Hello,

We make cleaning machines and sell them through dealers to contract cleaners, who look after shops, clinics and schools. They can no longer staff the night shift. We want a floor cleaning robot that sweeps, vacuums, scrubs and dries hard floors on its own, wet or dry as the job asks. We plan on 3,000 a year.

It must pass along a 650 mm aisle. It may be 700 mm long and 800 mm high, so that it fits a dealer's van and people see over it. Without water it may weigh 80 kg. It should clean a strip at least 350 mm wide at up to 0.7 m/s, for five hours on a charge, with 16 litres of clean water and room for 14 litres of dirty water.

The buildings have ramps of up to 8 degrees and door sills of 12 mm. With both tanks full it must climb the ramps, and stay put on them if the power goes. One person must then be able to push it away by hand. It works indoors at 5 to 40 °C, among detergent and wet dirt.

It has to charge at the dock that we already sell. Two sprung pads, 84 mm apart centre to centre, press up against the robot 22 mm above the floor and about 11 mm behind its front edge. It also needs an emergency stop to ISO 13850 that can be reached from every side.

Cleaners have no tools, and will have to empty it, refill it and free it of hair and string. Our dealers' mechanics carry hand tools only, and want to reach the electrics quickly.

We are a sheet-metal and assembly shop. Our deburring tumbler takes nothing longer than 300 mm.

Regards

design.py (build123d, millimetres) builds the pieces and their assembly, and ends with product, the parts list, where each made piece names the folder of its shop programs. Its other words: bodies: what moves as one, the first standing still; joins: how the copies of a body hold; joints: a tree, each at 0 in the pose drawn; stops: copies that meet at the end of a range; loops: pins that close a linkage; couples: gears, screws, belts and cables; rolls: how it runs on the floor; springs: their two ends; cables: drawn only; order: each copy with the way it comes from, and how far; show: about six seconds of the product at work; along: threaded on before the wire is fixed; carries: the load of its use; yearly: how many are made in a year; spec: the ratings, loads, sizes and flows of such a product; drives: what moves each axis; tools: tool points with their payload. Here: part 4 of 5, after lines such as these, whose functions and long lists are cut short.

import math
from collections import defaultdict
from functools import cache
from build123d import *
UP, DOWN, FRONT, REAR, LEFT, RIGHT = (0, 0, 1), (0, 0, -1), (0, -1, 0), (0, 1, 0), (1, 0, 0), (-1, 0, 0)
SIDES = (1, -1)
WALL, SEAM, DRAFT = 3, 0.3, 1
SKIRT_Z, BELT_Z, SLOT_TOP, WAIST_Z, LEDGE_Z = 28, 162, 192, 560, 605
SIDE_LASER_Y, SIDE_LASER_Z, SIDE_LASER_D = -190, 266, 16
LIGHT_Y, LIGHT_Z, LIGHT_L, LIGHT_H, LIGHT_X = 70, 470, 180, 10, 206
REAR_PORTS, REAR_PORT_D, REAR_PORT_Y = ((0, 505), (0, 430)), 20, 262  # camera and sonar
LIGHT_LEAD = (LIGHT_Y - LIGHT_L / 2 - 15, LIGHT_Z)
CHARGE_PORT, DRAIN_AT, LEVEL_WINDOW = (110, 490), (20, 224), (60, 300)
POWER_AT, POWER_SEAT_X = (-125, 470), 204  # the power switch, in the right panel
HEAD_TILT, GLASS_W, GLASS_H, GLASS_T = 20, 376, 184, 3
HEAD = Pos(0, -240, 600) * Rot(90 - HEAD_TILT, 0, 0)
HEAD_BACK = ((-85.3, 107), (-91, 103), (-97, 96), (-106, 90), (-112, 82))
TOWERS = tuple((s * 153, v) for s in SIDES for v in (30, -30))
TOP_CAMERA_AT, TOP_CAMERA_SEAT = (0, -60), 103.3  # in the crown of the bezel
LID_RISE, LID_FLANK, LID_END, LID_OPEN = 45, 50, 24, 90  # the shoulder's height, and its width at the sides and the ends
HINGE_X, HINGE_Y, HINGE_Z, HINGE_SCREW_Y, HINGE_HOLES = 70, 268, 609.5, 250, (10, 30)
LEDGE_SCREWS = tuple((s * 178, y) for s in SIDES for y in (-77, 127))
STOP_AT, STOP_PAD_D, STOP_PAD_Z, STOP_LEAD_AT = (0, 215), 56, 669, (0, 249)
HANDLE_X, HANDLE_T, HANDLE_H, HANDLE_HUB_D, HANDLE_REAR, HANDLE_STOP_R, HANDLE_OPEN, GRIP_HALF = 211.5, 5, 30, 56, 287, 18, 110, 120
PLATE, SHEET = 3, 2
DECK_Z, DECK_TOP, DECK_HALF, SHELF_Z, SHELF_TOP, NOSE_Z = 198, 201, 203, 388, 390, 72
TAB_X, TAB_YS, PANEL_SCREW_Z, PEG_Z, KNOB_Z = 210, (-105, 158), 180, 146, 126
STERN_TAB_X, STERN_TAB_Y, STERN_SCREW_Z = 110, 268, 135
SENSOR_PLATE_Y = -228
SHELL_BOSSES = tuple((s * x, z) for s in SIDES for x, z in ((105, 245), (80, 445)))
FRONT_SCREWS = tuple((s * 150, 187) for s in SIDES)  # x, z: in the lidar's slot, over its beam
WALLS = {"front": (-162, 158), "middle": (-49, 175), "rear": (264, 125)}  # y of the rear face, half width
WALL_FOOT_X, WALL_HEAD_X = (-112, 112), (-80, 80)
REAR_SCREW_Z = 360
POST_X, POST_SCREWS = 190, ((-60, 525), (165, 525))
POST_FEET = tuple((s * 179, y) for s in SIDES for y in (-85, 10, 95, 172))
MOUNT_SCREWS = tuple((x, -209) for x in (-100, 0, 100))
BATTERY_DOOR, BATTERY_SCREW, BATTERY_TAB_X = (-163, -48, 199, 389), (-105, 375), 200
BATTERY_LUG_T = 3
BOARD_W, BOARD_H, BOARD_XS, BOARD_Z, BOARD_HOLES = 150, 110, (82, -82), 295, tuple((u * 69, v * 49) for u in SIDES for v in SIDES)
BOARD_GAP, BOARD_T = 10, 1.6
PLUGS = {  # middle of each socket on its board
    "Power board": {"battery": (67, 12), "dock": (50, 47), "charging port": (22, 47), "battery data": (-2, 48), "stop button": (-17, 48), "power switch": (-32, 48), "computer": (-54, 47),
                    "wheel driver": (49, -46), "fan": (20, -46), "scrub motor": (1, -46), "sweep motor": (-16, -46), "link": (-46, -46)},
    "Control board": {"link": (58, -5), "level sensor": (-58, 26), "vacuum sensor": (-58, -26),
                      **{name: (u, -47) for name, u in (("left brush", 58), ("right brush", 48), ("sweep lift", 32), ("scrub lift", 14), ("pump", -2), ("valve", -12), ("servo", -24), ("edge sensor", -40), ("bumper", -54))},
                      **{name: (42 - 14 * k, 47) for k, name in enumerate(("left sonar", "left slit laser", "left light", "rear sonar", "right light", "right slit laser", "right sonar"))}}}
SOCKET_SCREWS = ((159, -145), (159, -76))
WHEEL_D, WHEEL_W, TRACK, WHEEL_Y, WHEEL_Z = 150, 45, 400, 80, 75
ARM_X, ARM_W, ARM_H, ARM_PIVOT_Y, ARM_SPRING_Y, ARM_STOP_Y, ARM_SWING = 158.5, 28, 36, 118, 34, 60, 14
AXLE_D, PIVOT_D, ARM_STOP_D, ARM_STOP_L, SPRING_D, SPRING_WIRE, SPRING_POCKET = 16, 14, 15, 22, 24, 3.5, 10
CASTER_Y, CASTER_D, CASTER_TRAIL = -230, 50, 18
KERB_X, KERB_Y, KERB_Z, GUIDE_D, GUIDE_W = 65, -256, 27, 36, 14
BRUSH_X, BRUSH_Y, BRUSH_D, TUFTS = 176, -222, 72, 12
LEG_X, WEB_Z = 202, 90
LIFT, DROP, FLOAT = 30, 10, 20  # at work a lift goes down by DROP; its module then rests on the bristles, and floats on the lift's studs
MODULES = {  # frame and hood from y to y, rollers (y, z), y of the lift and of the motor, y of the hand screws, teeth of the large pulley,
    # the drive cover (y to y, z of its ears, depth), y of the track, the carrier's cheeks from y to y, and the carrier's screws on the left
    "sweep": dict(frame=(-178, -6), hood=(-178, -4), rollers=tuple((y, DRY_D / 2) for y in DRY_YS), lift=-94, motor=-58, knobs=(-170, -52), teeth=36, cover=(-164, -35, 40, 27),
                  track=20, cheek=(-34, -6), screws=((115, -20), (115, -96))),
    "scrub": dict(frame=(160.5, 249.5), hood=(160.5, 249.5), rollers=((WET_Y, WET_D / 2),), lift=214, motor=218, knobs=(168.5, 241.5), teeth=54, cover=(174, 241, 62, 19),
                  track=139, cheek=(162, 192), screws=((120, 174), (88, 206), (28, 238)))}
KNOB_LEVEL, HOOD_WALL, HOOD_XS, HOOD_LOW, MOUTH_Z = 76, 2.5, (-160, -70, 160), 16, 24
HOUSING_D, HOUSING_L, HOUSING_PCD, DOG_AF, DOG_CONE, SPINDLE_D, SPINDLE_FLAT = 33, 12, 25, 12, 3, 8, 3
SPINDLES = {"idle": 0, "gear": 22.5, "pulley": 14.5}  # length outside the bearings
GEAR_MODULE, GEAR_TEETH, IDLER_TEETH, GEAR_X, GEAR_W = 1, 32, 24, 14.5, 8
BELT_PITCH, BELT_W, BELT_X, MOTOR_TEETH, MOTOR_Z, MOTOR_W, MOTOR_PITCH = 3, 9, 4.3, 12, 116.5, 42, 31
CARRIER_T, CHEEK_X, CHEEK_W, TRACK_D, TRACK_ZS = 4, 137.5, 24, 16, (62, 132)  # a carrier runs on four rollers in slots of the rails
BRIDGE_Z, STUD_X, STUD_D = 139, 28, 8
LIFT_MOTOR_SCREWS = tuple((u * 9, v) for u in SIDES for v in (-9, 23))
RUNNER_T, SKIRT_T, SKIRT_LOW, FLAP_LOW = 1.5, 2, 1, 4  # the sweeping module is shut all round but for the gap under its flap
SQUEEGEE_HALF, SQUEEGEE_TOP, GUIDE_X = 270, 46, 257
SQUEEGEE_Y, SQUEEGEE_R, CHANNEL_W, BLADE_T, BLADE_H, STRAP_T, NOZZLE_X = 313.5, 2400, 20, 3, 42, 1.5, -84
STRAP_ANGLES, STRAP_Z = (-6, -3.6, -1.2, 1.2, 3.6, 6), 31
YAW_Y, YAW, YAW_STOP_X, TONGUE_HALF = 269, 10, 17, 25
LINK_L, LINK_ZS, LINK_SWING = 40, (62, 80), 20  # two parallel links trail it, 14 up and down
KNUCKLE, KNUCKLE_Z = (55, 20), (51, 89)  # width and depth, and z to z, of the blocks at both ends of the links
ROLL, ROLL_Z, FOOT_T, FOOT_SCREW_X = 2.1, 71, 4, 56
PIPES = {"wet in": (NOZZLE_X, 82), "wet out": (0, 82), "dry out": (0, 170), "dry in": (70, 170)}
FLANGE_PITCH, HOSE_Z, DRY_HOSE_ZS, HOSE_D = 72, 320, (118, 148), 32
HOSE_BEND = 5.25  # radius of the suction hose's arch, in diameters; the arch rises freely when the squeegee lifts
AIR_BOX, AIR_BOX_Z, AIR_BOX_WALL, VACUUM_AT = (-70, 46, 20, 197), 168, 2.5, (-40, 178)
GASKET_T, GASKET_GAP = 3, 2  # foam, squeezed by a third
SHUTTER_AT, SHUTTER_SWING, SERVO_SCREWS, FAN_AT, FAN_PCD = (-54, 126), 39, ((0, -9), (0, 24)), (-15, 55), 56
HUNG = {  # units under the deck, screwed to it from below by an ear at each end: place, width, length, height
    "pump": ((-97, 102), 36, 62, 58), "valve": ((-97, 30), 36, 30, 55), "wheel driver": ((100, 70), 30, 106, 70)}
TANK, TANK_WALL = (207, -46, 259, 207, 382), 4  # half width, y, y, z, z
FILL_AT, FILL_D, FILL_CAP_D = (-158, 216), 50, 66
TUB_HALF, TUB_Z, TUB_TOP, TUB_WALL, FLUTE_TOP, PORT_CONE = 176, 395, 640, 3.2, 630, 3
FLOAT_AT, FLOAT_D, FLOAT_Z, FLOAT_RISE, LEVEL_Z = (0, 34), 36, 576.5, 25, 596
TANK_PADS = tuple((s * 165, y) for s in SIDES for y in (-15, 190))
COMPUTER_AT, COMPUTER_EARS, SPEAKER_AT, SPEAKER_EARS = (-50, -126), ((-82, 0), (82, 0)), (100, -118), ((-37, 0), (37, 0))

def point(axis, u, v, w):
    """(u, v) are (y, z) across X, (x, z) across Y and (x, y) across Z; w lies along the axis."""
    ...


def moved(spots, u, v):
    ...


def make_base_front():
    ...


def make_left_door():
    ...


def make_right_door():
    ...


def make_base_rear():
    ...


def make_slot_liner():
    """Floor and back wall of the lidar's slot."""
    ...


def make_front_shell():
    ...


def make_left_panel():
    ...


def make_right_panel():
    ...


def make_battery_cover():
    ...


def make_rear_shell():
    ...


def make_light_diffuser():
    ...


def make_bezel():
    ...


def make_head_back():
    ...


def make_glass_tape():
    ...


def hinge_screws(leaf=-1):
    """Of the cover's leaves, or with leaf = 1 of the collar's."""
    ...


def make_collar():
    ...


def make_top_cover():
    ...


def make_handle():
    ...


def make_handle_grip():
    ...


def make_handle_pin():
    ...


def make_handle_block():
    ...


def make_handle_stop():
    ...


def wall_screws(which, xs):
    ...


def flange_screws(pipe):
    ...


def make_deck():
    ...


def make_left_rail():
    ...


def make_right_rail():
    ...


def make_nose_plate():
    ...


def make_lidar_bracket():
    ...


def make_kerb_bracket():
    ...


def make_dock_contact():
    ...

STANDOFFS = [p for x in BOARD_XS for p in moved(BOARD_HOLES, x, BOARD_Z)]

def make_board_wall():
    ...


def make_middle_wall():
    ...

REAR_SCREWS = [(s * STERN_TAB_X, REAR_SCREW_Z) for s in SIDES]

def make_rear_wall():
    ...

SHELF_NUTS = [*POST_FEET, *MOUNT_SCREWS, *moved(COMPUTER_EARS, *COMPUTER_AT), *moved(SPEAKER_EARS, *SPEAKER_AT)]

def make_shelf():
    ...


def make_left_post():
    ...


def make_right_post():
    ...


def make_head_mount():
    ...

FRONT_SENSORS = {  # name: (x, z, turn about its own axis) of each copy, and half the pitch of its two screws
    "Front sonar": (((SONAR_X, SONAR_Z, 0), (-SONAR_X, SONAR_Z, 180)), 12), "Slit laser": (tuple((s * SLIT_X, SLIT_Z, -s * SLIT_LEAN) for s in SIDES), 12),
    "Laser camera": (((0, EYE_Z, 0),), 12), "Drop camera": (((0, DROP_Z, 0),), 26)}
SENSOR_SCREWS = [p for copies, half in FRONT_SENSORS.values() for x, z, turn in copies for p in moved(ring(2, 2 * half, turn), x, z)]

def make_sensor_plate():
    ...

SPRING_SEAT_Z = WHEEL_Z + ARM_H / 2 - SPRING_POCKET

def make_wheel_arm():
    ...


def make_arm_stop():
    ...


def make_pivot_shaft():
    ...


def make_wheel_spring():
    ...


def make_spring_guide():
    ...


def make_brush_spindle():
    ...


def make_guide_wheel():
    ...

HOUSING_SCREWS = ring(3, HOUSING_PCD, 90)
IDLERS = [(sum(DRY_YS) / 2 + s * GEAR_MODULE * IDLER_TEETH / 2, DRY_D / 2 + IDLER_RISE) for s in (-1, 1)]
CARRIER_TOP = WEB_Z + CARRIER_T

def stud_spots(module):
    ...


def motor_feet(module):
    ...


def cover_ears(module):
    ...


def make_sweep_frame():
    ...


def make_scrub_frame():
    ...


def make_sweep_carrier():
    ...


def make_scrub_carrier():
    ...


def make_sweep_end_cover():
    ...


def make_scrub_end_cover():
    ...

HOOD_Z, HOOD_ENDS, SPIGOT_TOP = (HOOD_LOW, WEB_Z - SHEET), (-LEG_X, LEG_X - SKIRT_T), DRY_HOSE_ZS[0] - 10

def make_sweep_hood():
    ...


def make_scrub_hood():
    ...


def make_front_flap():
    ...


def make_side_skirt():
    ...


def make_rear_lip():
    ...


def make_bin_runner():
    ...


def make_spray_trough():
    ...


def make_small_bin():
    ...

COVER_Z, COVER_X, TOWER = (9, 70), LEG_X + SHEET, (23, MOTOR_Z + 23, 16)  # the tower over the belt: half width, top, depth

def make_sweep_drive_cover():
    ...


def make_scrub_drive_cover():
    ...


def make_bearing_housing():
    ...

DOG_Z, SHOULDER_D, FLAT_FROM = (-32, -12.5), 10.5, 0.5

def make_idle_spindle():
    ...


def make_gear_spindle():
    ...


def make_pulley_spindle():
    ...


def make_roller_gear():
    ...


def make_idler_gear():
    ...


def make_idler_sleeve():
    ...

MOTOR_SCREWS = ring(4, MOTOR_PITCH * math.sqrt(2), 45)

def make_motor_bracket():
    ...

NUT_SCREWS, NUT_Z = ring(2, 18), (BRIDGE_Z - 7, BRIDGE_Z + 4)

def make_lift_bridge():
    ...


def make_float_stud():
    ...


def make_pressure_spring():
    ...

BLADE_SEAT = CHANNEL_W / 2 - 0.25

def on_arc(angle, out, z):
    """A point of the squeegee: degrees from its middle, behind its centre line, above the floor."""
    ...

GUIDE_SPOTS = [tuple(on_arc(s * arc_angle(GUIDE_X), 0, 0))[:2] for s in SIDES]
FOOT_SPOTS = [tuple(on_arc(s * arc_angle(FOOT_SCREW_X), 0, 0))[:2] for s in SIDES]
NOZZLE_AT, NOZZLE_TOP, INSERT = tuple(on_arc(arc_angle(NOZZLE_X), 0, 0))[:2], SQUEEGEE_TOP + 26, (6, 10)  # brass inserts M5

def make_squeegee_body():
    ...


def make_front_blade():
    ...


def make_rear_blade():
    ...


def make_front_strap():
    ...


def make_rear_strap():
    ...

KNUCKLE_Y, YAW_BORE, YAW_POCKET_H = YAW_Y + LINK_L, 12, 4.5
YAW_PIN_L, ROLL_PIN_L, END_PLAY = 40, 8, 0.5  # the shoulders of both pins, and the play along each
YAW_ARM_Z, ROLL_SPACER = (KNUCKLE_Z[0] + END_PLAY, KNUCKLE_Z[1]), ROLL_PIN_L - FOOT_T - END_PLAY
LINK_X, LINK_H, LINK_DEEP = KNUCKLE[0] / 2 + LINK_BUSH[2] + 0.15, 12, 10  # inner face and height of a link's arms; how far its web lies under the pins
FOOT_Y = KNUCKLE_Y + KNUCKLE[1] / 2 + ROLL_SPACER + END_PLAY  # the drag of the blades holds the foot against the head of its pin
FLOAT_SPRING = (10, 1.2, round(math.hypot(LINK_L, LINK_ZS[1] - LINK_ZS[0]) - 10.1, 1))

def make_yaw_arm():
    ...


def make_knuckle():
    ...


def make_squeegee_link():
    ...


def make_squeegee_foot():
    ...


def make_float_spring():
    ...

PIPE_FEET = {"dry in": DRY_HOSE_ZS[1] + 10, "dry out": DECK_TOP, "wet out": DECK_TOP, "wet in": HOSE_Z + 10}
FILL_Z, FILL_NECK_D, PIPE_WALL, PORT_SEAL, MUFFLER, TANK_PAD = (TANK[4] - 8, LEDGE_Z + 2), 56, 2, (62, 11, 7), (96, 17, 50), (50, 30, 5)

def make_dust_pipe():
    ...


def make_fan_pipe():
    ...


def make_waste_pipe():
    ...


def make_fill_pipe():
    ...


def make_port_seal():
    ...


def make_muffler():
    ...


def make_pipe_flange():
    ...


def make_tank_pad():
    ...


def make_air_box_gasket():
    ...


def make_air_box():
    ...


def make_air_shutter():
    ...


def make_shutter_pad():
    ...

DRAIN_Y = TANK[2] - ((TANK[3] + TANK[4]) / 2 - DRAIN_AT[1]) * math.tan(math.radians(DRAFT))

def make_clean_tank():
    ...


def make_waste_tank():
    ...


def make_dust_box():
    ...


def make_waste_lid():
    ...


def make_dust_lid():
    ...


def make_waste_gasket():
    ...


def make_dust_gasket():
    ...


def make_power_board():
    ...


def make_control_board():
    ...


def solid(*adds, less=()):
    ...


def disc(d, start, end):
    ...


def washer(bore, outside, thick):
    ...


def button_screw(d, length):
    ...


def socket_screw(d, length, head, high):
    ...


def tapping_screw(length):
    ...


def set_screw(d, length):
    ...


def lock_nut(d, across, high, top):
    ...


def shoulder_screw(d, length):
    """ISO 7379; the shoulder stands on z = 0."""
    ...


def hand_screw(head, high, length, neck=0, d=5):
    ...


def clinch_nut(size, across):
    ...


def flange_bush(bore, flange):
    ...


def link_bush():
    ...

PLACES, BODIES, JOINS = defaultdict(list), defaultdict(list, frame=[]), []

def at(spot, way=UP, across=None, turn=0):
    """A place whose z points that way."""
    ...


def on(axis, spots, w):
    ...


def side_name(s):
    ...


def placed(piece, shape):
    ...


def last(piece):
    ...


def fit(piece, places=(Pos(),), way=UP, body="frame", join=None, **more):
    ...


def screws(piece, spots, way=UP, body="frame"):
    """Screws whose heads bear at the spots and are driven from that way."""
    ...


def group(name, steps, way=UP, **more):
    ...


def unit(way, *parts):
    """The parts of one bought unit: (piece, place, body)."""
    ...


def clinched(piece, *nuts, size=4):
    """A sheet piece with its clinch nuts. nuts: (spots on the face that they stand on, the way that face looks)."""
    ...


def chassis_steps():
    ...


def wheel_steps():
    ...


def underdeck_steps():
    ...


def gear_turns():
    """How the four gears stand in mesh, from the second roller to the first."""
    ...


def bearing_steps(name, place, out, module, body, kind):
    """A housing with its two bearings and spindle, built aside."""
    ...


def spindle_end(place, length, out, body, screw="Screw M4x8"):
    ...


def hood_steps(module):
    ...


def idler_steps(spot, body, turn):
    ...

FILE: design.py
def lift_steps(module):
    m, bridge, studs = MODULES[module], module + " bridge", stud_spots(module)
    line = Pos(0, m["lift"])
    lift = [fit("Lift bridge", [line], body=bridge),
            unit(UP, ("Lift motor", line * Pos(0, 0, DECK_Z), "frame"), ("Lift screw", line * Pos(0, 0, DECK_Z), module + " screw"), ("Lift nut", line * Pos(0, 0, BRIDGE_Z), bridge)),
            screws("Screw M3x6", on("Z", moved(NUT_SCREWS, 0, m["lift"]), BRIDGE_Z - PLATE), DOWN, bridge), fit("Float stud", [Pos(*spot) for spot in studs], body=module)]
    if module == "scrub":
        lift.append(fit("Pressure spring", [Pos(*spot, CARRIER_TOP) for spot in studs], DOWN, module))
    strips = [fit("Glide strip", [at((s * CHEEK_X, m["track"], sum(TRACK_ZS) / 2), (s, 0, 0))], (s, 0, 0), module, ("glue", module.capitalize() + " carrier-1")) for s in SIDES]
    return [*group(module + " lift", lift), screws("Screw M5x12", on("Z", studs, WEB_Z - SHEET), DOWN, module), *strips]


def track_rollers(module):
    return [(f"{module} {side_name(s)} {level} track roller", (s * CHEEK_X, MODULES[module]["track"], z), (s, 0, 0)) for s in SIDES for level, z in zip(("lower", "upper"), TRACK_ZS)]


def module_steps(module):
    m, title, turns = MODULES[module], module.capitalize(), gear_turns()
    rollers = list(zip(m["rollers"], *((("first roller", "second roller"), (turns[3], 0), ("Gear", "Gear")) if module == "sweep" else (("wet roller",), (0,), ("Pulley",)))))
    steps, idle = hood_steps(module), [fit(title + " end cover", body=module)]
    if module == "sweep":
        idle.append(fit("Side skirt", [at((HOOD_ENDS[0] - SKIRT_T, 0, 0), LEFT)], LEFT, module, ("glue", "Sweep end cover-1")))
    for spot, body, turn, kind in rollers:
        drive, free = at(point("X", *spot, LEG_X), LEFT), at(point("X", *spot, -LEG_X - SHEET), RIGHT, FRONT)
        steps += [*bearing_steps(body + " drive bearing", drive, LEFT, module, (body, turn), kind), screws("Screw M3x8", on("X", moved(HOUSING_SCREWS, *spot), LEG_X + SHEET), LEFT, module)]
        idle += [*bearing_steps(body + " idle bearing", free, RIGHT, module, (body, -turn), "Idle"), screws("Screw M3x8", on("X", moved(HOUSING_SCREWS, *spot), -LEG_X - 2 * SHEET), RIGHT, module),
                 *spindle_end(free, 0, RIGHT, body)]
        steps.append(fit("Gear spacer" if body == "first roller" else title + " pulley", [drive], LEFT, body))
    motor = at((LEG_X, m["motor"], MOTOR_Z), LEFT)
    steps += group(module + " motor", [
        fit("Motor bracket", [Pos(LEG_X, m["motor"], WEB_Z)], body=module), unit(RIGHT, ("Roller motor", motor, module), ("Roller motor shaft", motor, module + " motor")),
        screws("Screw M3x6", on("X", moved(MOTOR_SCREWS, m["motor"], MOTOR_Z), LEG_X + SHEET), LEFT, module), fit("Motor pulley", [motor], LEFT, module + " motor", ("glue", last("Roller motor shaft")))])
    steps += [screws("Screw M4x6", on("Z", motor_feet(module), WEB_Z + SHEET), UP, module), fit(title + " belt", body=module, in_place="wound")]  # an endless belt, slipped on with the bracket loose
    for spot, body, turn, kind in rollers:
        drive = at(point("X", *spot, LEG_X), LEFT)
        steps += [fit("Roller gear", [drive * Rot(0, 0, turn)], LEFT, body)] if module == "sweep" else []
        steps += spindle_end(drive, SPINDLES[kind.lower()], LEFT, body)
    if module == "sweep":
        steps += [step for idler in zip(IDLERS, ("first idler", "second idler"), (turns[2], turns[1])) for step in idler_steps(*idler)]
    steps += [fit(title + " drive cover", way=LEFT, body=module), screws("Screw M4x6", on("X", cover_ears(module), COVER_X + 2.5), LEFT, module), *lift_steps(module)]
    steps += [fit("Dry roller" if module == "sweep" else "Wet roller", [at(point("X", *spot, -1), LEFT, turn=turn)], RIGHT, body) for spot, body, turn, _ in rollers]
    if module == "sweep":
        steps.append(fit("Small bin", way=RIGHT, body=module, join=("rests", "Bin runner-1")))
    steps += [*group(module + " end cover", idle, RIGHT), screws("Cover hand screw", [(-LEG_X - 2 * SHEET, y, KNOB_LEVEL) for y in m["knobs"]], RIGHT, module)]
    if module == "scrub":
        steps += linkage_steps()
    return [*group(module + " module", steps, DOWN), screws("Screw M3x8", on("Z", moved(LIFT_MOTOR_SCREWS, 0, m["lift"]), DECK_TOP)),
            *(unit(out, ("Track stud", at(spot, out), module), ("Track roller", at(spot, out), body)) for body, spot, out in track_rollers(module))]


def float_spring_ends(s):
    """Each is hooked on the lower front and the upper rear pin, and so draws the squeegee down."""
    x = s * (LINK_X + SHEET + FLOAT_SPRING[0] / 2 + 0.3)
    a, b = Vector(x, YAW_Y, LINK_ZS[0]), Vector(x, KNUCKLE_Y, LINK_ZS[1])
    return [(a + b) / 2 + (b - a).normalized() * k * FLOAT_SPRING[2] / 2 for k in (-1, 1)]


def linkage_steps():
    pivot, (low, top), roll = Vector(0, YAW_Y, WEB_Z), YAW_ARM_Z, (0, KNUCKLE_Y + KNUCKLE[1] / 2, ROLL_Z)
    parts = [fit("Yaw arm", [Pos(0, YAW_Y)], body="yaw arm"), *(fit("Yaw bush", [at((0, YAW_Y, z), way)], way, "yaw arm", ("press", "Yaw arm-1")) for z, way in ((top, UP), (low, DOWN)))]
    for z, body in zip(LINK_ZS, ("lower link", "upper link")):
        link = [fit("Squeegee link", [Pos(0, YAW_Y, z)], body=body)]
        link += [fit("Link bush", [at((s * LINK_X, y, z), (-s, 0, 0)) for y in (YAW_Y, KNUCKLE_Y)], (-s, 0, 0), body, ("press", last("Squeegee link")), travel=25) for s in SIDES]
        parts += group(body, link, REAR)
    parts.append(fit("Knuckle", [Pos(0, KNUCKLE_Y)], REAR, "knuckle"))
    for s in SIDES:
        start, end = float_spring_ends(s)
        parts += [screws("Wheel pin", [(s * KNUCKLE[0] / 2, y, z) for z in LINK_ZS], (s, 0, 0), body) for y, body in ((YAW_Y, "yaw arm"), (KNUCKLE_Y, "knuckle"))]
        parts.append(fit("Float spring", [at(start, tuple((end - start).normalized()))], (s, 0, 0), "yaw arm"))
    foot = [fit("Squeegee foot", body="squeegee"), fit("Roll bush", [at((0, FOOT_Y, ROLL_Z), REAR)], REAR, "squeegee", ("press", "Squeegee foot-1"))]
    parts += [fit("Roll spacer", [at(roll, REAR)], REAR, "knuckle"), *group("foot", foot, REAR), screws("Roll pin", [roll], REAR, "knuckle")]
    return [screws("Yaw stop screw", [pivot + (YAW_STOP_X, 0, 0)], DOWN, "scrub"), screws("Nut M5", [pivot + (YAW_STOP_X, 0, CARRIER_T)], UP, "scrub"), *group("linkage", parts, DOWN),
            fit("Yaw pin", [at(pivot, DOWN)], DOWN, "scrub"), fit("Nut M8", [Pos(pivot + (0, 0, CARRIER_T))], body="scrub", travel=20)]


def squeegee_steps():
    body = "squeegee"
    parts = [fit("Squeegee body", body=body), fit("Insert", [Pos(*spot, SQUEEGEE_TOP) for spot in GUIDE_SPOTS + FOOT_SPOTS], body=body, join=("press", "Squeegee body-1"))]
    for s, spot in zip(SIDES, GUIDE_SPOTS):
        place = Pos(*spot, SQUEEGEE_TOP)
        parts += [fit("Guide wheel", [place], body=side_name(s) + " guide wheel"), fit("Wheel pin", [place], body=body)]
    for side, name, way in ((-1, "Front", FRONT), (1, "Rear", REAR)):
        parts += [fit(name + " blade", way=way, body=body), fit(name + " strap", way=way, body=body)]
    for angle in STRAP_ANGLES:
        for side, piece in ((1, "Screw M4x35"), (-1, "Nut M4")):
            out = tuple(on_arc(angle, side, 0) - on_arc(angle, 0, 0))
            parts.append(fit(piece, [at(on_arc(angle, side * (BLADE_SEAT + BLADE_T + STRAP_T), STRAP_Z), out, UP)], out, body, travel=45))
    return [*group("squeegee", parts, REAR), screws("Squeegee hand screw", on("Z", FOOT_SPOTS, SQUEEGEE_TOP + FOOT_T), UP, body)]


def pipe_steps(pipe, piece, place, way):
    spot = PIPES[pipe]
    sealed = ("glue", "Deck-1") if piece == "Fan pipe" else None  # bedded in sealant
    steps = [fit("Pipe flange", [place], way, join=sealed), screws("Screw M4x8" if pipe == "wet in" else "Screw M4x6", on("Z", flange_screws(pipe), place.position.Z + 3 * way[2]), way)]
    return steps + [fit(piece, [Pos(*spot, PIPE_FEET[pipe])], way, join=("glue", last("Pipe flange")))]


def wall_steps(piece, which, *nuts):
    return clinched(piece, (on("Z", wall_screws(which, WALL_HEAD_X), SHELF_Z - SHEET), DOWN), *nuts)


def post_steps(s):
    post, out = side_name(s).capitalize() + " post", (s, 0, 0)
    steps = clinched(post, (on("Z", [spot for spot in LEDGE_SCREWS if spot[0] * s > 0], LEDGE_Z - WALL - SHEET), DOWN), (on("X", POST_SCREWS, s * POST_X), (-s, 0, 0)))
    return group(post.lower(), [*steps, fit("Sheet grommet", [at(point("X", *LIGHT_LEAD, s * (POST_X + SHEET)), out)], out, join=("snap", post + "-1"))])


def upper_frame_steps():
    back = WALLS["front"][0]
    steps = [fit("Battery socket"), screws("Screw M4x6", on("Z", SOCKET_SCREWS, DECK_TOP + 3)),
             *group("board wall", [*wall_steps("Board wall", "front"), fit("Standoff", [at(spot, FRONT) for spot in on("Y", STANDOFFS, back)], FRONT, join=("press", "Board wall-1"))]),
             *group("middle wall", wall_steps("Middle wall", "middle")),
             screws("Screw M4x6", on("Z", wall_screws("front", WALL_FOOT_X) + wall_screws("middle", WALL_FOOT_X), DECK_TOP + SHEET)),
             fit("Tank pad", [Pos(*spot, DECK_TOP) for spot in TANK_PADS], join=("glue", "Deck-1"))]
    tank = [fit("Clean tank"), fit("Fill grommet", [Pos(*FILL_AT, TANK[4])], join=("snap", "Clean tank-1")), fit("Outlet grommet", [at((*HUNG["valve"][0], TANK[3]), DOWN)], DOWN, join=("snap", "Clean tank-1")),
            fit("Outlet grommet", [at(point("Y", *DRAIN_AT, DRAIN_Y), REAR)], REAR, join=("snap", "Clean tank-1"))]
    JOINS.extend(["Clean tank-1", f"Tank pad-{k + 1}", "rests"] for k in range(len(TANK_PADS)))
    rear = wall_steps("Rear wall", "rear", (on("Z", wall_screws("rear", WALL_FOOT_X), DECK_TOP + SHEET), UP), (on("Y", REAR_SCREWS, WALLS["rear"][0] - SHEET), FRONT))
    steps += [*group("tank", tank), *group("rear wall", rear, REAR), screws("Screw M4x8", on("Z", wall_screws("rear", WALL_FOOT_X), DECK_Z), DOWN)]
    shelf = clinched("Shelf", ([point("X", *BATTERY_SCREW, SHEET - BATTERY_TAB_X)], LEFT), (on("Z", SHELF_NUTS, SHELF_Z), DOWN), (on("Z", flange_screws("wet in"), SHELF_TOP), UP))
    shelf += [*pipe_steps("wet in", "Waste pipe", at((*PIPES["wet in"], SHELF_Z), DOWN), DOWN), fit("Hose elbow", [Pos(*PIPES["wet in"], HOSE_Z)], DOWN, join=("glue", "Waste pipe-1"))]
    steps += [*group("shelf", shelf), screws("Screw M4x6", on("Z", [p for w in WALLS for p in wall_screws(w, WALL_HEAD_X)], SHELF_TOP)),
              fit("Port seal", [Pos(*spot, SHELF_TOP) for spot in PIPES.values()], join=("glue", "Shelf-1"))]
    for name, x in zip(("Power board", "Control board"), BOARD_XS):
        steps += [fit(name, [at((x, back - BOARD_GAP, BOARD_Z), FRONT)], FRONT), screws("Screw M3x6", on("Y", moved(BOARD_HOLES, x, BOARD_Z), back - BOARD_GAP - BOARD_T), FRONT)]
    for name, spot, ears in (("Computer", COMPUTER_AT, COMPUTER_EARS), ("Speaker", SPEAKER_AT, SPEAKER_EARS)):
        steps += [fit(name, [Pos(*spot, SHELF_TOP)]), screws("Screw M4x8", on("Z", moved(ears, *spot), SHELF_TOP + 3))]
    return steps + [*post_steps(1), *post_steps(-1), fit("Head mount"), screws("Screw M4x6", on("Z", POST_FEET + MOUNT_SCREWS, SHELF_TOP + SHEET))]


def front_steps():
    """The front comes off by two screws that are reached straight through the lidar's slot, and opens the bay of boards and fuses."""
    back = SENSOR_PLATE_Y + SHEET
    plate = [fit("Sensor plate")] + [fit(name, [at((x, SENSOR_PLATE_Y, z), FRONT, turn=turn) for x, z, turn in spots], FRONT) for name, (spots, _) in FRONT_SENSORS.items()]
    plate += [screws("Screw M3x6", on("Y", SENSOR_SCREWS, back), REAR), fit("Front shell", way=FRONT), screws("Tapping screw", on("Y", SHELL_BOSSES, back), REAR)]
    plate += [fit("Side laser", [at((s * 204, SIDE_LASER_Y, SIDE_LASER_Z), (s, 0, 0))], (s, 0, 0), join=("glue", "Front shell-1")) for s in SIDES]
    return [*group("front", plate, FRONT), screws("Front screw", on("Y", FRONT_SCREWS, SENSOR_PLATE_Y), FRONT)]


def head_steps():
    face, behind = tuple(Plane(HEAD).z_dir), tuple(-Plane(HEAD).z_dir)
    camera = fit("Top camera", [HEAD * at(point("Y", *TOP_CAMERA_AT, TOP_CAMERA_SEAT), REAR)], tuple(-Plane(HEAD).y_dir), join=("glue", "Bezel-1"), travel=30)
    tape = fit("Glass tape", [HEAD * Pos(0, 0, -GLASS_T)], face, join=("glue", "Bezel-1"))
    head = [fit("Bezel", [HEAD]), camera, tape, *group("face", [fit("Face glass", [HEAD]), fit("Screen", [HEAD], behind, join=("glue", "Face glass-1"))], face), fit("Head back", [HEAD], behind)]
    JOINS.append(["Face glass-1", "Glass tape-1", "glue"])
    return [*group("head", head, face), screws("Tapping screw", [(HEAD * Pos(*spot, HEAD_BACK[-1][0] - SHEET)).position for spot in TOWERS], behind)]


def cover_steps():
    hinges = [unit(DOWN, ("Hinge fixed leaf", place, "frame"), ("Hinge cover leaf", place, "cover")) for place in (Pos(s * HINGE_X, HINGE_Y, HINGE_Z) for s in SIDES)]
    cover = [fit("Top cover", body="cover"), *hinges, screws("Tapping screw", on("Z", hinge_screws(), HINGE_Z), DOWN, "cover"),
             fit("Stop button", [Pos(*STOP_AT, STOP_PAD_Z)], body="cover"), fit("Stop button nut", [Pos(*STOP_AT, STOP_PAD_Z - WALL - 4)], DOWN, "cover")]
    return [*group("cover", cover), fit("Screw M4x6", [at(spot, DOWN) for spot in on("Z", hinge_screws(1), LEDGE_Z - WALL)], path=[[0, 0, -80], [0, 100, 0]])]


def collar_steps():
    steps = [fit("Collar"), fit("Level sensor", way=DOWN, join=("glue", "Collar-1")), fit("Plate grommet", [Pos(*STOP_LEAD_AT, LEDGE_Z)], join=("snap", "Collar-1"))]
    return [*group("top", steps, tuple(Plane(HEAD).y_dir)), screws("Screw M4x8", on("Z", LEDGE_SCREWS, LEDGE_Z))]


def panel_steps():
    steps = []
    for s in SIDES:
        out, inward, name = (s, 0, 0), (-s, 0, 0), side_name(s).capitalize() + " panel"
        light = at((s * LIGHT_X, LIGHT_Y, LIGHT_Z), out)
        parts = [fit(name), fit("Light diffuser", [light], inward, join=("glue", name + "-1")), fit("Light strip", [light], inward, join=("glue", last("Light diffuser")))]
        if s < 0:
            parts += [fit("Power switch", [at(point("X", *POWER_AT, -POWER_SEAT_X), out)], out), fit("Power switch nut", [at(point("X", *POWER_AT, WALL - POWER_SEAT_X), inward)], inward)]
        steps += [*group(name.lower(), parts, out), screws("Screw M4x6", [(s * (TAB_X + 2.5), y, PANEL_SCREW_Z) for y in TAB_YS], out), screws("Screw M4x8", on("X", POST_SCREWS, s * (POST_X + SHEET + 2.5)), out)]
    return steps


def rear_steps():
    rear = [fit("Rear shell")] + [fit(name, [at(point("Y", *spot, REAR_PORT_Y), REAR)], FRONT, join=("glue", "Rear shell-1")) for name, spot in zip(("Camera", "Rear sonar", "Charging port"), (*REAR_PORTS, CHARGE_PORT))]
    seats = [(s * STERN_TAB_X, y + 2.5, z) for s in SIDES for y, z in ((STERN_TAB_Y, PANEL_SCREW_Z), (WALLS["rear"][0], REAR_SCREW_Z), (STERN_TAB_Y, STERN_SCREW_Z))]
    steps = [*group("rear", rear, path=[[0, 8, 0], [0, 0, -20], [0, 200, 0]]), fit("Base rear", way=REAR), screws("Screw M4x6", seats, REAR),
             fit("Drain cock", [at(point("Y", *DRAIN_AT, DRAIN_Y), REAR)], REAR, join=("press", "Outlet grommet-2"))]
    for s in SIDES:
        out = (s, 0, 0)
        steps.append(fit("Plate grommet", [at((s * TAB_X, TAB_YS[0], PEG_Z), out)], out, join=("snap", "Deck-1")))
        steps += [fit(side_name(s).capitalize() + " door", way=out, join=("press", last("Plate grommet"))), screws("Door hand screw", [(s * 243, TAB_YS[1], KNOB_Z)], out)]
    return steps


def handle_steps():
    steps = []
    for s in SIDES:
        steps.append(fit("Handle block", [at((s * (POST_X + SHEET), 0, WAIST_Z), (s, 0, 0))], (s, 0, 0)))
    steps += group("handle", [fit("Handle", [Pos(0, 0, WAIST_Z)], body="handle"), fit("Handle grip", [Pos(0, HANDLE_REAR - HANDLE_T / 2, WAIST_Z)], body="handle", join=("glue", "Handle-1"))], REAR)
    for s in SIDES:
        out, inward, seat = (s, 0, 0), (-s, 0, 0), s * (POST_X + SHEET)
        through_hatch = [[-60 * s, 0, 0], [0, 0, 200]]
        steps += [fit("Handle pin", [at((seat, 0, WAIST_Z), out)], out),
                  fit("Screw M6x12", [at((s * POST_X, 0, WAIST_Z), inward)], path=through_hatch), fit("Handle stop", [at((seat, HANDLE_STOP_R, WAIST_Z), out)], out),
                  fit("Screw M5x10", [at((s * POST_X, HANDLE_STOP_R, WAIST_Z), inward)], path=through_hatch)]
    return steps


def lid_steps(name, tub):
    place = [Pos(0, 0, TUB_TOP + GASKET_GAP)]
    JOINS.append([name + " gasket-1", tub + "-1", "rests"])
    return group(name.lower() + " lid", [fit(name + " lid", place), fit(name + " gasket", place, DOWN, join=("press", name + " lid-1"))])  # stretched over the lid's plug


def container_steps():
    filler = Pos(*FILL_AT)
    steps = [fit("Fill pipe", [Pos(*FILL_AT, FILL_Z[0])], join=("press", "Fill grommet-1")), fit("Fill neck", [filler], join=("glue", "Fill pipe-1")), fit("Fill cap", [filler]),
             fit("Waste tank", join=("rests", "Shelf-1")), unit(UP, ("Float cage", Pos(), "frame"), ("Float ball", Pos(*FLOAT_AT, FLOAT_Z), "float ball")), *lid_steps("Waste", "Waste tank"),
             fit("Dust box", join=("rests", "Shelf-1")), fit("HEPA filter", join=("press", "Dust box-1")), fit("Dust bag", join=("press", "Dust box-1")), *lid_steps("Dust", "Dust box")]
    JOINS.extend((["Fill neck-1", "Collar-1", "glue"], ["Float cage-1", "Waste tank-1", "press"]))
    return steps


def battery_steps():
    return [fit("Battery", way=RIGHT), fit("Battery cover", way=RIGHT), screws("Screw M4x10", [point("X", *BATTERY_SCREW, -BATTERY_TAB_X - BATTERY_LUG_T - 2.5)], RIGHT)]


# Machine screws and set screws are fitted with medium-strength thread locker, unless they have a lock nut or are undone in service.
ORDER = [*chassis_steps(), *underdeck_steps(), *module_steps("sweep"), *module_steps("scrub"), *wheel_steps(), *upper_frame_steps(), *head_steps(), *collar_steps(), *panel_steps(),
         *handle_steps(), *container_steps(), *cover_steps(), *rear_steps(), *squeegee_steps(), *front_steps(), *battery_steps()]


# ---- Axes
def joint(name, on_body, spot, axis, span=None, kind="hinge", moves=None, **more):
    return {"name": name, "type": kind, "on": on_body, "moves": moves or name, "at": list(spot), "axis": list(axis), **({"range": list(span)} if span else {}), **more}


def drive(name, fixed, moving, rated, peak, speed, **more):
    return {"joint": name, "by": [fixed, moving], "rated": rated, "peak": peak, "speed": speed, **more}


def stop(name, value, *between):
    return {"joint": name, "at": value, "between": list(between)}


def spring(copy, first, start, second, end):
    return {"copy": copy, "from": [first, list(start)], "to": [second, list(end)]}


JOINTS, DRIVES, STOPS, COUPLES, SPRINGS = [], [], [], [], []

for k, s in enumerate(SIDES, 1):
    side = side_name(s)
    JOINTS += [joint(side + " arm", "frame", (s * ARM_X, ARM_PIVOT_Y, WHEEL_Z), LEFT, (-ARM_SWING, 0)), joint(side + " wheel", side + " arm", (s * TRACK / 2, WHEEL_Y, WHEEL_Z), LEFT),
               joint(side + " kerb roller", "frame", (s * (KERB_X + 8), KERB_Y, KERB_Z), LEFT), joint(side + " brush", "frame", (s * BRUSH_X, BRUSH_Y, NOSE_Z), UP)]
    DRIVES += [drive(side + " wheel", f"Wheel stator-{k}", f"Wheel-{k}", 7, 15, 612, brake=True), drive(side + " brush", f"Brush motor-{k}", f"Brush motor shaft-{k}", 0.5, 1.2, 900)]
    STOPS += [stop(side + " arm", -ARM_SWING, f"Wheel arm-{k}", f"Arm stop-{2 * k - 1}"), stop(side + " arm", 0, f"Wheel arm-{k}", f"Arm stop-{2 * k}")]
    SPRINGS += [spring(f"Wheel spring-{k}", side + " arm", (s * ARM_X, ARM_SPRING_Y, SPRING_SEAT_Z), "frame", (s * ARM_X, ARM_SPRING_Y, DECK_Z)),
                spring(f"Float spring-{k}", "yaw arm", float_spring_ends(s)[0], "knuckle", float_spring_ends(s)[1]),
                spring(f"Pressure spring-{k}", "scrub", (*stud_spots("scrub")[k - 1], CARRIER_TOP), "scrub bridge", (*stud_spots("scrub")[k - 1], BRIDGE_Z - PLATE))]
JOINTS += [joint("caster fork", "frame", (0, CASTER_Y, NOSE_Z - 10), UP), joint("caster wheel", "caster fork", (0, CASTER_Y + CASTER_TRAIL, CASTER_D / 2), LEFT)]
for k, (name, m) in enumerate(MODULES.items(), 1):
    driven, ratio = "second roller" if name == "sweep" else "wet roller", m["teeth"] / MOTOR_TEETH
    JOINTS += [joint(name + " lift", "frame", (0, m["lift"], BRIDGE_Z), UP, (-DROP, LIFT), "slide", name + " bridge"), joint(name + " screw", "frame", (0, m["lift"], DECK_Z - 25), UP),
               joint(name + " float", name + " bridge", (0, m["track"], sum(TRACK_ZS) / 2), UP, (0, FLOAT), "slide", name, holds_by="load"), *(joint(body, name, spot, LEFT) for body, spot, _ in track_rollers(name)),
               joint(name + " motor", name, (LEG_X, m["motor"], MOTOR_Z), LEFT), joint(driven, name, point("X", *m["rollers"][-1], LEG_X), LEFT)]
    DRIVES += [drive(name + " lift", f"Lift motor-{k}", f"Lift screw-{k}", 300, 600, 10), drive(driven, f"Roller motor-{k}", f"Roller motor shaft-{k}", round(0.3 * ratio, 1), round(0.6 * ratio, 1), round(18000 / ratio))]
    STOPS += [stop(name + " lift", -DROP, f"Lift nut-{k}", f"Lift screw-{k}"), stop(name + " lift", LIFT, f"Lift nut-{k}", f"Lift motor-{k}"),
              stop(name + " float", 0, f"Float stud-{2 * k}", f"Lift bridge-{k}"), stop(name + " float", FLOAT, f"{name.capitalize()} carrier-1", f"Lift bridge-{k}")]
    COUPLES += [{"follows": name + " screw", "drive": name + " lift", "ratio": -180, "between": [f"Lift screw-{k}", f"Lift nut-{k}"], "unit": True},
                {"follows": name + " motor", "drive": driven, "between": [f"Motor pulley-{k}", f"{name.capitalize()} pulley-1"], "belt": f"{name.capitalize()} belt-1"}]
JOINTS += [joint(name, "sweep", point("X", *spot, LEG_X + GEAR_X), LEFT) for name, spot in zip(("first idler", "second idler", "first roller"), (*IDLERS, MODULES["sweep"]["rollers"][0]))]
COUPLES += [{"follows": "second idler", "drive": "second roller", "ratio": -GEAR_TEETH / IDLER_TEETH, "between": ["Idler gear-2", "Roller gear-2"]},
            {"follows": "first idler", "drive": "second idler", "ratio": -1, "between": ["Idler gear-1", "Idler gear-2"]},
            {"follows": "first roller", "drive": "first idler", "ratio": -IDLER_TEETH / GEAR_TEETH, "between": ["Roller gear-1", "Idler gear-1"]}]
LIFTED, DRY_OFF = {"scrub lift": LIFT}, round(LINK_L * math.sin(math.radians(LINK_SWING)), 1)  # up to DRY_OFF the blades stay on the floor
JOINTS += [joint("squeegee yaw", "scrub", (0, YAW_Y, KNUCKLE_Z[1]), UP, (-YAW, YAW), moves="yaw arm"),
           joint("squeegee float", "yaw arm", (0, YAW_Y, LINK_ZS[1]), LEFT, (-LINK_SWING, LINK_SWING), moves="upper link", after=LIFTED),
           joint("lower link", "yaw arm", (0, YAW_Y, LINK_ZS[0]), LEFT), joint("knuckle", "upper link", (0, KNUCKLE_Y, LINK_ZS[1]), LEFT),
           joint("squeegee roll", "knuckle", (0, FOOT_Y, ROLL_Z), REAR, (-ROLL, ROLL), moves="squeegee", holds_by="load", after=LIFTED),
           joint("float ball", "frame", (*FLOAT_AT, FLOAT_Z), UP, (0, FLOAT_RISE), "slide", holds_by="load"),
           *(joint(side_name(s) + " guide wheel", "squeegee", (*spot, SQUEEGEE_TOP), UP) for s, spot in zip(SIDES, GUIDE_SPOTS)),
           joint("impeller", "frame", (*FAN_AT, AIR_BOX_Z - 30), UP), joint("shutter", "frame", (*SHUTTER_AT, AIR_BOX_Z), UP, (-SHUTTER_SWING, SHUTTER_SWING)),
           joint("cover", "frame", (0, HINGE_Y, HINGE_Z), RIGHT, (0, LID_OPEN), holds_by=["Hinge fixed leaf-1", "Hinge cover leaf-1"]),
           joint("handle", "frame", (0, 0, WAIST_Z), LEFT, (0, HANDLE_OPEN), holds_by="hand")]  # it lies on its stop at either end
DRIVES += [drive("impeller", "Fan-1", "Fan impeller-1", 0.095, 0.15, 120000), drive("shutter", "Servo-1", "Servo shaft-1", 0.5, 1, 300)]
STOPS += [stop("squeegee yaw", s * YAW, "Yaw arm-1", "Yaw stop screw-1") for s in SIDES]
STOPS += [stop("squeegee roll", s * ROLL, "Squeegee foot-1", "Knuckle-1") for s in SIDES] + [stop("float ball", z, "Float ball-1", "Float cage-1") for z in (0, FLOAT_RISE)]
STOPS += [stop("squeegee float", -LINK_SWING, "Squeegee link-2", "Yaw arm-1"), stop("squeegee float", LINK_SWING, "Squeegee link-2", "Knuckle-1"), stop("cover", 0, "Top cover-1", "Collar-1"),
          stop("cover", LID_OPEN, "Hinge cover leaf-1", "Hinge fixed leaf-1"), *(stop("handle", angle, "Handle-1", "Handle stop-1") for angle in (0, HANDLE_OPEN))]


# ---- Cables and hoses
def lead(d, *corners, finish="black rubber", bend=3.25):
    """Straight runs between corners (x, y, z), or (x, y, z, body), bent at a radius of that many diameters."""
    spots, bodies = [Vector(c[:3]) for c in corners], [(*c, "frame")[3] for c in corners]
    ways = [(b - a).normalized() for a, b in zip(spots, spots[1:])]
    through = [(bodies[0], spots[0], ways[0])]
    for body, spot, a, b in zip(bodies[1:], spots[1:], ways, ways[1:]):
        reach = bend * d * math.tan(math.radians(a.get_angle(b)) / 2)
        through += [(body, spot - a * reach, a), (body, spot + b * reach, b)] if reach > 1 else [(body, spot, (a + b).normalized())]
    through.append((bodies[-1], spots[-1], ways[-1]))
    return {"d": d, "finish": finish, "through": [[body, [round(v, 2) for v in spot], [round(v, 3) for v in way]] for body, spot, way in through]}


def plug(board, name, y, du=0, dv=0):
    """From a socket of a board out to that y."""
    u, v = PLUGS[board][name]
    x, z = BOARD_XS[list(PLUGS).index(board)] + u + du, BOARD_Z + v + dv
    return [(x, WALLS["front"][0] - BOARD_GAP - BOARD_T, z), (x, y, z)]


POWER, CONTROL = PLUGS
TUBE, HOSE = "#d9e6ee plastic", "#3a3d40 rubber"
CABLES = [
    lead(8, *plug(POWER, "wheel driver", -200), (184, -200, 249), (184, -71, 249), (184, -71, 174), (184, 70, 165), (115, 70, 165)),
    lead(6, *plug(POWER, "battery", -194, dv=4), (199, -194, 311), (199, -124, 311), (159, -124, 311), (159, -124, 250), finish="red rubber"),
    lead(6, *plug(POWER, "battery", -195, dv=-4), (172, -195, 270), (172, -155, 270), (159, -96, 270), (159, -96, 250)),
    lead(6, *plug(POWER, "scrub motor", -194), (176, -194, 237), (176, -101, 237), (176, -101, 188), (176, 168, 188), (165, 168, 116.5, "scrub"), (165, 197, 116.5, "scrub")),
    lead(6, *plug(POWER, "sweep motor", -198), (176, -198, 228), (176, -115, 226), (178, -112, 116.5, "sweep"), (178, -79, 116.5, "sweep")),
    lead(6, *plug(POWER, "fan", -194), (187, -194, 267), (187, -84, 267), (187, -84, 177), (187, 50, 177), (129, 50, 159), (129, -13, 159), (-15, -13, 150), (-15, 7, 150)),
    lead(6, *plug(POWER, "link", -194), *plug(CONTROL, "link", -194)[::-1]),
    lead(7, *plug(POWER, "charging port", -197), (185, -197, 420), (185, -197, 490), (185, 256, 490), (121.9, 258, 490)),
    lead(4, *plug(POWER, "dock", -193, du=4), (173, -193, 342), (173, -96, 342), (184, -96, 141), (184, -261, 119), (48, -261, 119), (48, -261, 72), (46, -266, 36), finish="red rubber"),
    lead(4, *plug(POWER, "dock", -193, du=-4), (160, -193, 260), (191, -119, 260), (179, -119, 129), (179, -203, 125), (-48, -203, 125), (-48, -261, 125), (-48, -261, 64), (-46, -266, 36)),
    lead(5, *plug(POWER, "computer", -197), (160, -197, 342), (160, -170, 439), (16, -150, 439), (16, -150, 422)),
    lead(3, *plug(POWER, "battery data", -187), (80, -187, 366), (166, -187, 366), (166, -107, 366), (166, -107, 250)),
    lead(4, *plug(POWER, "stop button", -190), (176, -209, 354), (176, -209, 413), (176, 249, 413), (0, 249, 413), (0, 249, 646), (-45, 249, 646, "cover"), (-45, 215, 653, "cover"), (-9.5, 215, 653, "cover")),
    lead(4, *plug(POWER, "power switch", -190), (-153, -190, 389), (-153, -190, 470), (-153, -125, 470), (-176, -125, 470)),
    lead(6, (100, 38, 128), (100, 38, 75), (100, 80, 75), (144.5, 80, 75, "left arm")),  # left wheel
    lead(6, (100, 112, 128), (100, 112, 98), (-58, 112, 98), (-58, 80, 75), (-144.5, 80, 75, "right arm")),  # right wheel
    lead(4, *plug(CONTROL, "left brush", -190), (190, -207, 227), (190, -112, 207), (185, -112, 142), (176, -222, 142), (176, -222, 120)),
    lead(4, *plug(CONTROL, "right brush", -193), (159, -193, 206), (188, -101, 208), (188, -101, 135), (188, -203, 135), (7, -202, 135), (-176, -212, 135), (-176, -212, 120)),
    lead(4, *plug(CONTROL, "sweep lift", -190), (-10, -190, 236), (171, -184, 236), (171, -59, 236), (182, -59, 183), (182, 59, 176), (121, 59, 176), (121, -70, 188), (16, -70, 188)),
    lead(4, *plug(CONTROL, "scrub lift", -197), (189, -197, 214), (189, -77, 214), (189, -77, 176), (198, 93, 176), (119, 93, 176), (119, 222, 186), (16, 222, 186)),
    lead(4, *plug(CONTROL, "pump", -201), (197, -201, 220), (189, -89, 220), (189, -89, 172), (192, 53, 172), (120, 53, 172), (120, 11, 172), (-129, 11, 188), (-129, 100, 188), (-115, 100, 188)),
    lead(4, *plug(CONTROL, "valve", -197), (-94, -197, 213), (184, -197, 213), (184, -95, 230), (180, -84, 170), (171, 66, 186), (127, 66, 166), (127, 1, 166), (-97, 1, 182), (-97, 15, 182)),
    lead(4, *plug(CONTROL, "servo", -203), (182, -203, 205), (183, -95, 216), (197, -95, 175), (197, 59, 164), (127, 59, 147), (116, -3, 173), (-66, -3, 148), (-66, 71, 148), (-54, 105, 148), (-54, 112, 148)),
    lead(3, *plug(CONTROL, "vacuum sensor", -203), (170, -170, 227), (190, -68, 192), (190, 63, 192), (120, 63, 137), (120, -7, 137), (-67, -7, 137), (-67, 178, 137), (-40, 178, 137), (-40, 178, 152)),
    lead(3, *plug(CONTROL, "edge sensor", -207), (177, -207, 232), (177, -108, 232), (172, -108, 131), (172, -203, 131), (-177, -203, 131), (-177, -183, 131), (-197, -183, 136), (-197, -197, 136)),
    lead(3, *plug(CONTROL, "bumper", -209), (186, -209, 204), (181, -107, 204), (204, -107, 121), (204, -202, 121), (-100, -202, 121), (-100, -260, 121), (-100, -260, 42), (-100, -281.2, 42)),
    lead(3, *plug(CONTROL, "left sonar", -195), (150, -195, 266), (150, -228, 266)),
    lead(3, *plug(CONTROL, "right sonar", -197), (-150, -197, 266), (-150, -228, 266)),
    lead(3, *plug(CONTROL, "left slit laser", -211), (143, -211, 216), (143, -228, 216)),
    lead(3, *plug(CONTROL, "right slit laser", -210), (-143, -210, 216), (-143, -228, 216)),
    lead(3, *plug(CONTROL, "left light", -202), (-68, -202, 365), (180, -202, 365), (180, -202, 470), (180, -35, 470), (203, -35, 470), (203, -21.5, 470)),
    lead(3, *plug(CONTROL, "right light", -190), (-176, -190, 359), (-176, -190, 452), (-176, -35, 470), (-203, -35, 470), (-203, -21.5, 470)),
    lead(3, *plug(CONTROL, "rear sonar", -193), (-185, -193, 396), (-185, 258, 430), (-11.9, 258, 430)),
    lead(3, *plug(CONTROL, "level sensor", -196), (-140, -196, 448), (-140, -92, 448), (0, -92, 448), (0, -92, 588)),
    lead(4, (2, -140, 422), (2, -140, 444), (204, -105, 438), (204, -58, 438), (186, -58, 197), (186, -58, 183), (149, -82, 183), (149, -82, 139), (149, -210, 139), (133, -210, 139), (15, -191, 146), (0, -191, 146), (0, -205, 146)),  # lidar
    lead(4, (-12, -134, 422), (-12, -134, 436), (202, -134, 436), (202, -82, 276), (181, -82, 187), (167, -82, 163), (167, -215, 138), (45, -215, 136), (45, -256, 136)),  # stereo camera
    lead(3, (-28, -150, 422), (-28, -150, 433), (-133, -150, 433), (-133, -217, 387), (0, -217, 216), (0, -228, 216)),  # laser camera
    lead(3, (-42, -142, 422), (-42, -142, 436), (-139, -142, 436), (-139, -212, 436), (0, -212, 473), (0, -228, 473)),  # drop camera
    lead(3, (-56, -126, 422), (-56, -126, 440), (192, -163, 440), (192, -190, 266), (204, -190, 266)),  # left side laser
    lead(3, (-112, -156, 422), (-112, -156, 433), (-189, -163, 433), (-189, -190, 266), (-204, -190, 266)),  # right side laser
    lead(4, (-100, -96, 422), (-100, -96, 505), (-186, -96, 505), (-186, 253, 505), (-61, 258, 505), (-11.9, 258, 505)),  # rear camera
    lead(5, (0, -245.2, 559.3), (0, -120, 514), (0, -120, 422)),  # screen
    lead(4, (0, -150, 671), (0, -160, 645), (8, -160, 520), (8, -108, 520), (8, -108, 422)),  # top camera
    lead(3, (69, -112, 410), (25, -112, 410)),  # speaker
    lead(HOSE_D, (62, -33, 118, "sweep"), (62, -13, 118, "sweep"), (70, 132, 148), (70, 144, 148), finish=HOSE, bend=3),  # dry hose
    lead(6, (-106, 133, 165), (-106, 186, 165), (-106, 186, 100, "scrub"), finish=TUBE),  # right jet
    lead(6, (-88, 133, 145), (-88, 186, 145), (75, 197, 147), (106, 186, 147), (106, 186, 100, "scrub"), finish=TUBE),  # left jet
    lead(6, (-97, 45, 160), (-97, 71, 160), finish=TUBE),  # valve to pump
    lead(HOSE_D, (*NOZZLE_AT, NOZZLE_TOP, "squeegee"), (*NOZZLE_AT, HOSE_Z), (NOZZLE_X, PIPES["wet in"][1] + 26, HOSE_Z), finish=HOSE, bend=HOSE_BEND),  # suction hose
]

if __name__ == "__main__":
    assembly = Compound(children=[
        *placed("Base front", make_base_front()),  # Base front
        *placed("Left door", make_left_door()),  # Left door
        *placed("Right door", make_right_door()),  # Right door
        *placed("Base rear", make_base_rear()),  # Base rear
        *placed("Front shell", make_front_shell()),  # Front shell
        *placed("Left panel", make_left_panel()),  # Left panel
        *placed("Right panel", make_right_panel()),  # Right panel
        *placed("Battery cover", make_battery_cover()),  # Battery cover
        *placed("Rear shell", make_rear_shell()),  # Rear shell
        *placed("Collar", make_collar()),  # Collar
        *placed("Top cover", make_top_cover()),  # Top cover
        *placed("Bezel", make_bezel()),  # Bezel
        *placed("Head back", make_head_back()),  # Head back
        *placed("Slot liner", make_slot_liner()),  # Slot liner
        *placed("Light diffuser", make_light_diffuser()),  # Light diffuser
        *placed("Deck", make_deck()),  # Deck
        *placed("Left rail", make_left_rail()),  # Left rail
        *placed("Right rail", make_right_rail()),  # Right rail
        *placed("Nose plate", make_nose_plate()),  # Nose plate
        *placed("Lidar bracket", make_lidar_bracket()),  # Lidar bracket
        *placed("Kerb bracket", make_kerb_bracket()),  # Kerb bracket
        *placed("Board wall", make_board_wall()),  # Board wall
        *placed("Middle wall", make_middle_wall()),  # Middle wall
        *placed("Rear wall", make_rear_wall()),  # Rear wall
        *placed("Shelf", make_shelf()),  # Shelf
        *placed("Left post", make_left_post()),  # Left post
        *placed("Right post", make_right_post()),  # Right post
        *placed("Head mount", make_head_mount()),  # Head mount
        *placed("Sensor plate", make_sensor_plate()),  # Sensor plate
        *placed("Sweep frame", make_sweep_frame()),  # Sweep frame
        *placed("Scrub frame", make_scrub_frame()),  # Scrub frame
        *placed("Sweep end cover", make_sweep_end_cover()),  # Sweep end cover
        *placed("Scrub end cover", make_scrub_end_cover()),  # Scrub end cover
        *placed("Motor bracket", make_motor_bracket()),  # Motor bracket
        *placed("Lift bridge", make_lift_bridge()),  # Lift bridge
        *placed("Sweep carrier", make_sweep_carrier()),  # Sweep carrier
        *placed("Scrub carrier", make_scrub_carrier()),  # Scrub carrier
        *placed("Bin runner", make_bin_runner()),  # Bin runner
        *placed("Squeegee link", make_squeegee_link()),  # Squeegee link
        *placed("Squeegee foot", make_squeegee_foot()),  # Squeegee foot
        *placed("Front strap", make_front_strap()),  # Front strap
        *placed("Rear strap", make_rear_strap()),  # Rear strap
        *placed("Pivot shaft", make_pivot_shaft()),  # Pivot shaft
        *placed("Idle spindle", make_idle_spindle()),  # Idle spindle
        *placed("Gear spindle", make_gear_spindle()),  # Gear spindle
        *placed("Pulley spindle", make_pulley_spindle()),  # Pulley spindle
        *placed("Idler sleeve", make_idler_sleeve()),  # Idler sleeve
        *placed("Float stud", make_float_stud()),  # Float stud
        *placed("Handle pin", make_handle_pin()),  # Handle pin
        *placed("Handle stop", make_handle_stop()),  # Handle stop
        *placed("Arm stop", make_arm_stop()),  # Arm stop
        *placed("Wheel arm", make_wheel_arm()),  # Wheel arm
        *placed("Bearing housing", make_bearing_housing()),  # Bearing housing
        *placed("Brush spindle", make_brush_spindle()),  # Brush spindle
        *placed("Handle", make_handle()),  # Handle
        *placed("Dock contact", make_dock_contact()),  # Dock contact
        *placed("Wheel spring", make_wheel_spring()),  # Wheel spring
        *placed("Float spring", make_float_spring()),  # Float spring
        *placed("Pressure spring", make_pressure_spring()),  # Pressure spring
        *placed("Sweep hood", make_sweep_hood()),  # Sweep hood
        *placed("Scrub hood", make_scrub_hood()),  # Scrub hood
        *placed("Spray trough", make_spray_trough()),  # Spray trough
        *placed("Waste lid", make_waste_lid()),  # Waste lid
        *placed("Sweep drive cover", make_sweep_drive_cover()),  # Sweep drive cover
        *placed("Scrub drive cover", make_scrub_drive_cover()),  # Scrub drive cover
        *placed("Air box", make_air_box()),  # Air box
        *placed("Air shutter", make_air_shutter()),  # Air shutter
        *placed("Pipe flange", make_pipe_flange()),  # Pipe flange
        *placed("Small bin", make_small_bin()),  # Small bin
        *placed("Dust box", make_dust_box()),  # Dust box
        *placed("Dust lid", make_dust_lid()),  # Dust lid
        *placed("Waste tank", make_waste_tank()),  # Waste tank
        *placed("Clean tank", make_clean_tank()),  # Clean tank
        *placed("Roller gear", make_roller_gear()),  # Roller gear
        *placed("Idler gear", make_idler_gear()),  # Idler gear
        *placed("Spring guide", make_spring_guide()),  # Spring guide
        *placed("Yaw arm", make_yaw_arm()),  # Yaw arm
        *placed("Knuckle", make_knuckle()),  # Knuckle
        *placed("Handle block", make_handle_block()),  # Handle block
        *placed("Squeegee body", make_squeegee_body()),  # Squeegee body
        *placed("Guide wheel", make_guide_wheel()),  # Guide wheel
        *placed("Kerb roller", make_guide_wheel()),  # Kerb roller
        *placed("Front blade", make_front_blade()),  # Front blade
        *placed("Rear blade", make_rear_blade()),  # Rear blade
        *placed("Handle grip", make_handle_grip()),  # Handle grip
        *placed("Tank pad", make_tank_pad()),  # Tank pad
        *placed("Front flap", make_front_flap()),  # Front flap
        *placed("Side skirt", make_side_skirt()),  # Side skirt
        *placed("Rear lip", make_rear_lip()),  # Rear lip
        *placed("Shutter pad", make_shutter_pad()),  # Shutter pad
        *placed("Port seal", make_port_seal()),  # Port seal
        *placed("Waste gasket", make_waste_gasket()),  # Waste gasket
        *placed("Dust gasket", make_dust_gasket()),  # Dust gasket
        *placed("Air box gasket", make_air_box_gasket()),  # Air box gasket
        *placed("Glass tape", make_glass_tape()),  # Glass tape
        *placed("Muffler", make_muffler()),  # Muffler
        *placed("Dust pipe", make_dust_pipe()),  # Dust pipe
        *placed("Fan pipe", make_fan_pipe()),  # Fan pipe
        *placed("Waste pipe", make_waste_pipe()),  # Waste pipe
        *placed("Fill pipe", make_fill_pipe()),  # Fill pipe
        *placed("Power board", make_power_board()),  # Power board
        *placed("Control board", make_control_board()),  # Control board
        *placed("Screw M3x6", button_screw(3, 6)),  # Screw M3x6
        *placed("Screw M3x8", button_screw(3, 8)),  # Screw M3x8
        *placed("Screw M4x6", button_screw(4, 6)),  # Screw M4x6
        *placed("Screw M4x8", button_screw(4, 8)),  # Screw M4x8
        *placed("Screw M4x10", button_screw(4, 10)),  # Screw M4x10
        *placed("Screw M4x25", button_screw(4, 25)),  # Screw M4x25
        *placed("Screw M4x35", button_screw(4, 35)),  # Screw M4x35
        *placed("Screw M5x6", button_screw(5, 6)),  # Screw M5x6
        *placed("Screw M5x8", button_screw(5, 8)),  # Screw M5x8
        *placed("Screw M5x10", button_screw(5, 10)),  # Screw M5x10
        *placed("Screw M5x12", button_screw(5, 12)),  # Screw M5x12
        *placed("Screw M6x12", button_screw(6, 12)),  # Screw M6x12
        *placed("Front screw", button_screw(4, 6)),  # Front screw
        *placed("Tapping screw", tapping_screw(13)),  # Tapping screw
        *placed("Short tapping screw", tapping_screw(9.5)),  # Short tapping screw
        *placed("Axle set screw", set_screw(6, 10)),  # Axle set screw
        *placed("Brush set screw", set_screw(4, 3)),  # Brush set screw
        *placed("Yaw stop screw", socket_screw(5, 10, 8.5, 5)),  # Yaw stop screw
        *placed("Clinch nut M4", clinch_nut(4, 7.9)),  # Clinch nut M4
        *placed("Clinch nut M5", clinch_nut(5, 8.7)),  # Clinch nut M5
        *placed("Hardened clinch nut M4", clinch_nut(4, 7.9)),  # Hardened clinch nut M4
        *placed("Hardened clinch nut M5", clinch_nut(5, 8.7)),  # Hardened clinch nut M5
        *placed("Nut M4", lock_nut(4, 7, 3.2, 5)),  # Nut M4
        *placed("Nut M5", lock_nut(5, 8, 4.7, 6.2)),  # Nut M5
        *placed("Nut M8", lock_nut(8, 13, 6.8, 9.2)),  # Nut M8
        *placed("Insert", solid(disc(INSERT[0], -INSERT[1], 0), less=[disc(5, -INSERT[1], 0)])),  # Insert
        *placed("Washer M4", washer(4.3, 9, 0.8)),  # Washer M4
        *placed("Standoff", washer(3, 4.2, 10)),  # Standoff
        *placed("Bearing inner ring", washer(8, 10.6, 5)),  # Bearing inner ring
        *placed("Bearing outer ring", washer(11, 16, 5)),  # Bearing outer ring
        *placed("Shaft washer", washer(6.4, 18, 1.6)),  # Shaft washer
        *placed("Gear spacer", washer(SPINDLE_D, SHOULDER_D, GEAR_X)),  # Gear spacer
        *placed("Wheel pin", shoulder_screw(6, 10)),  # Wheel pin
        *placed("Yaw pin", shoulder_screw(10, YAW_PIN_L)),  # Yaw pin
        *placed("Roll pin", shoulder_screw(8, ROLL_PIN_L)),  # Roll pin
        *placed("Cover hand screw", hand_screw(14, 10, 6)),  # Cover hand screw
        *placed("Brush hand screw", hand_screw(14, 4, 10, d=4)),  # Brush hand screw
        *placed("Door hand screw", hand_screw(22, 7, 40)),  # Door hand screw
        *placed("Squeegee hand screw", hand_screw(16, 10, 12, 40)),  # Squeegee hand screw
        *placed("Arm bush", flange_bush(PIVOT_D, 22)),  # Arm bush
        *placed("Yaw bush", flange_bush(YAW_BORE - 2, 18)),  # Yaw bush
        *placed("Link bush", link_bush()),  # Link bush
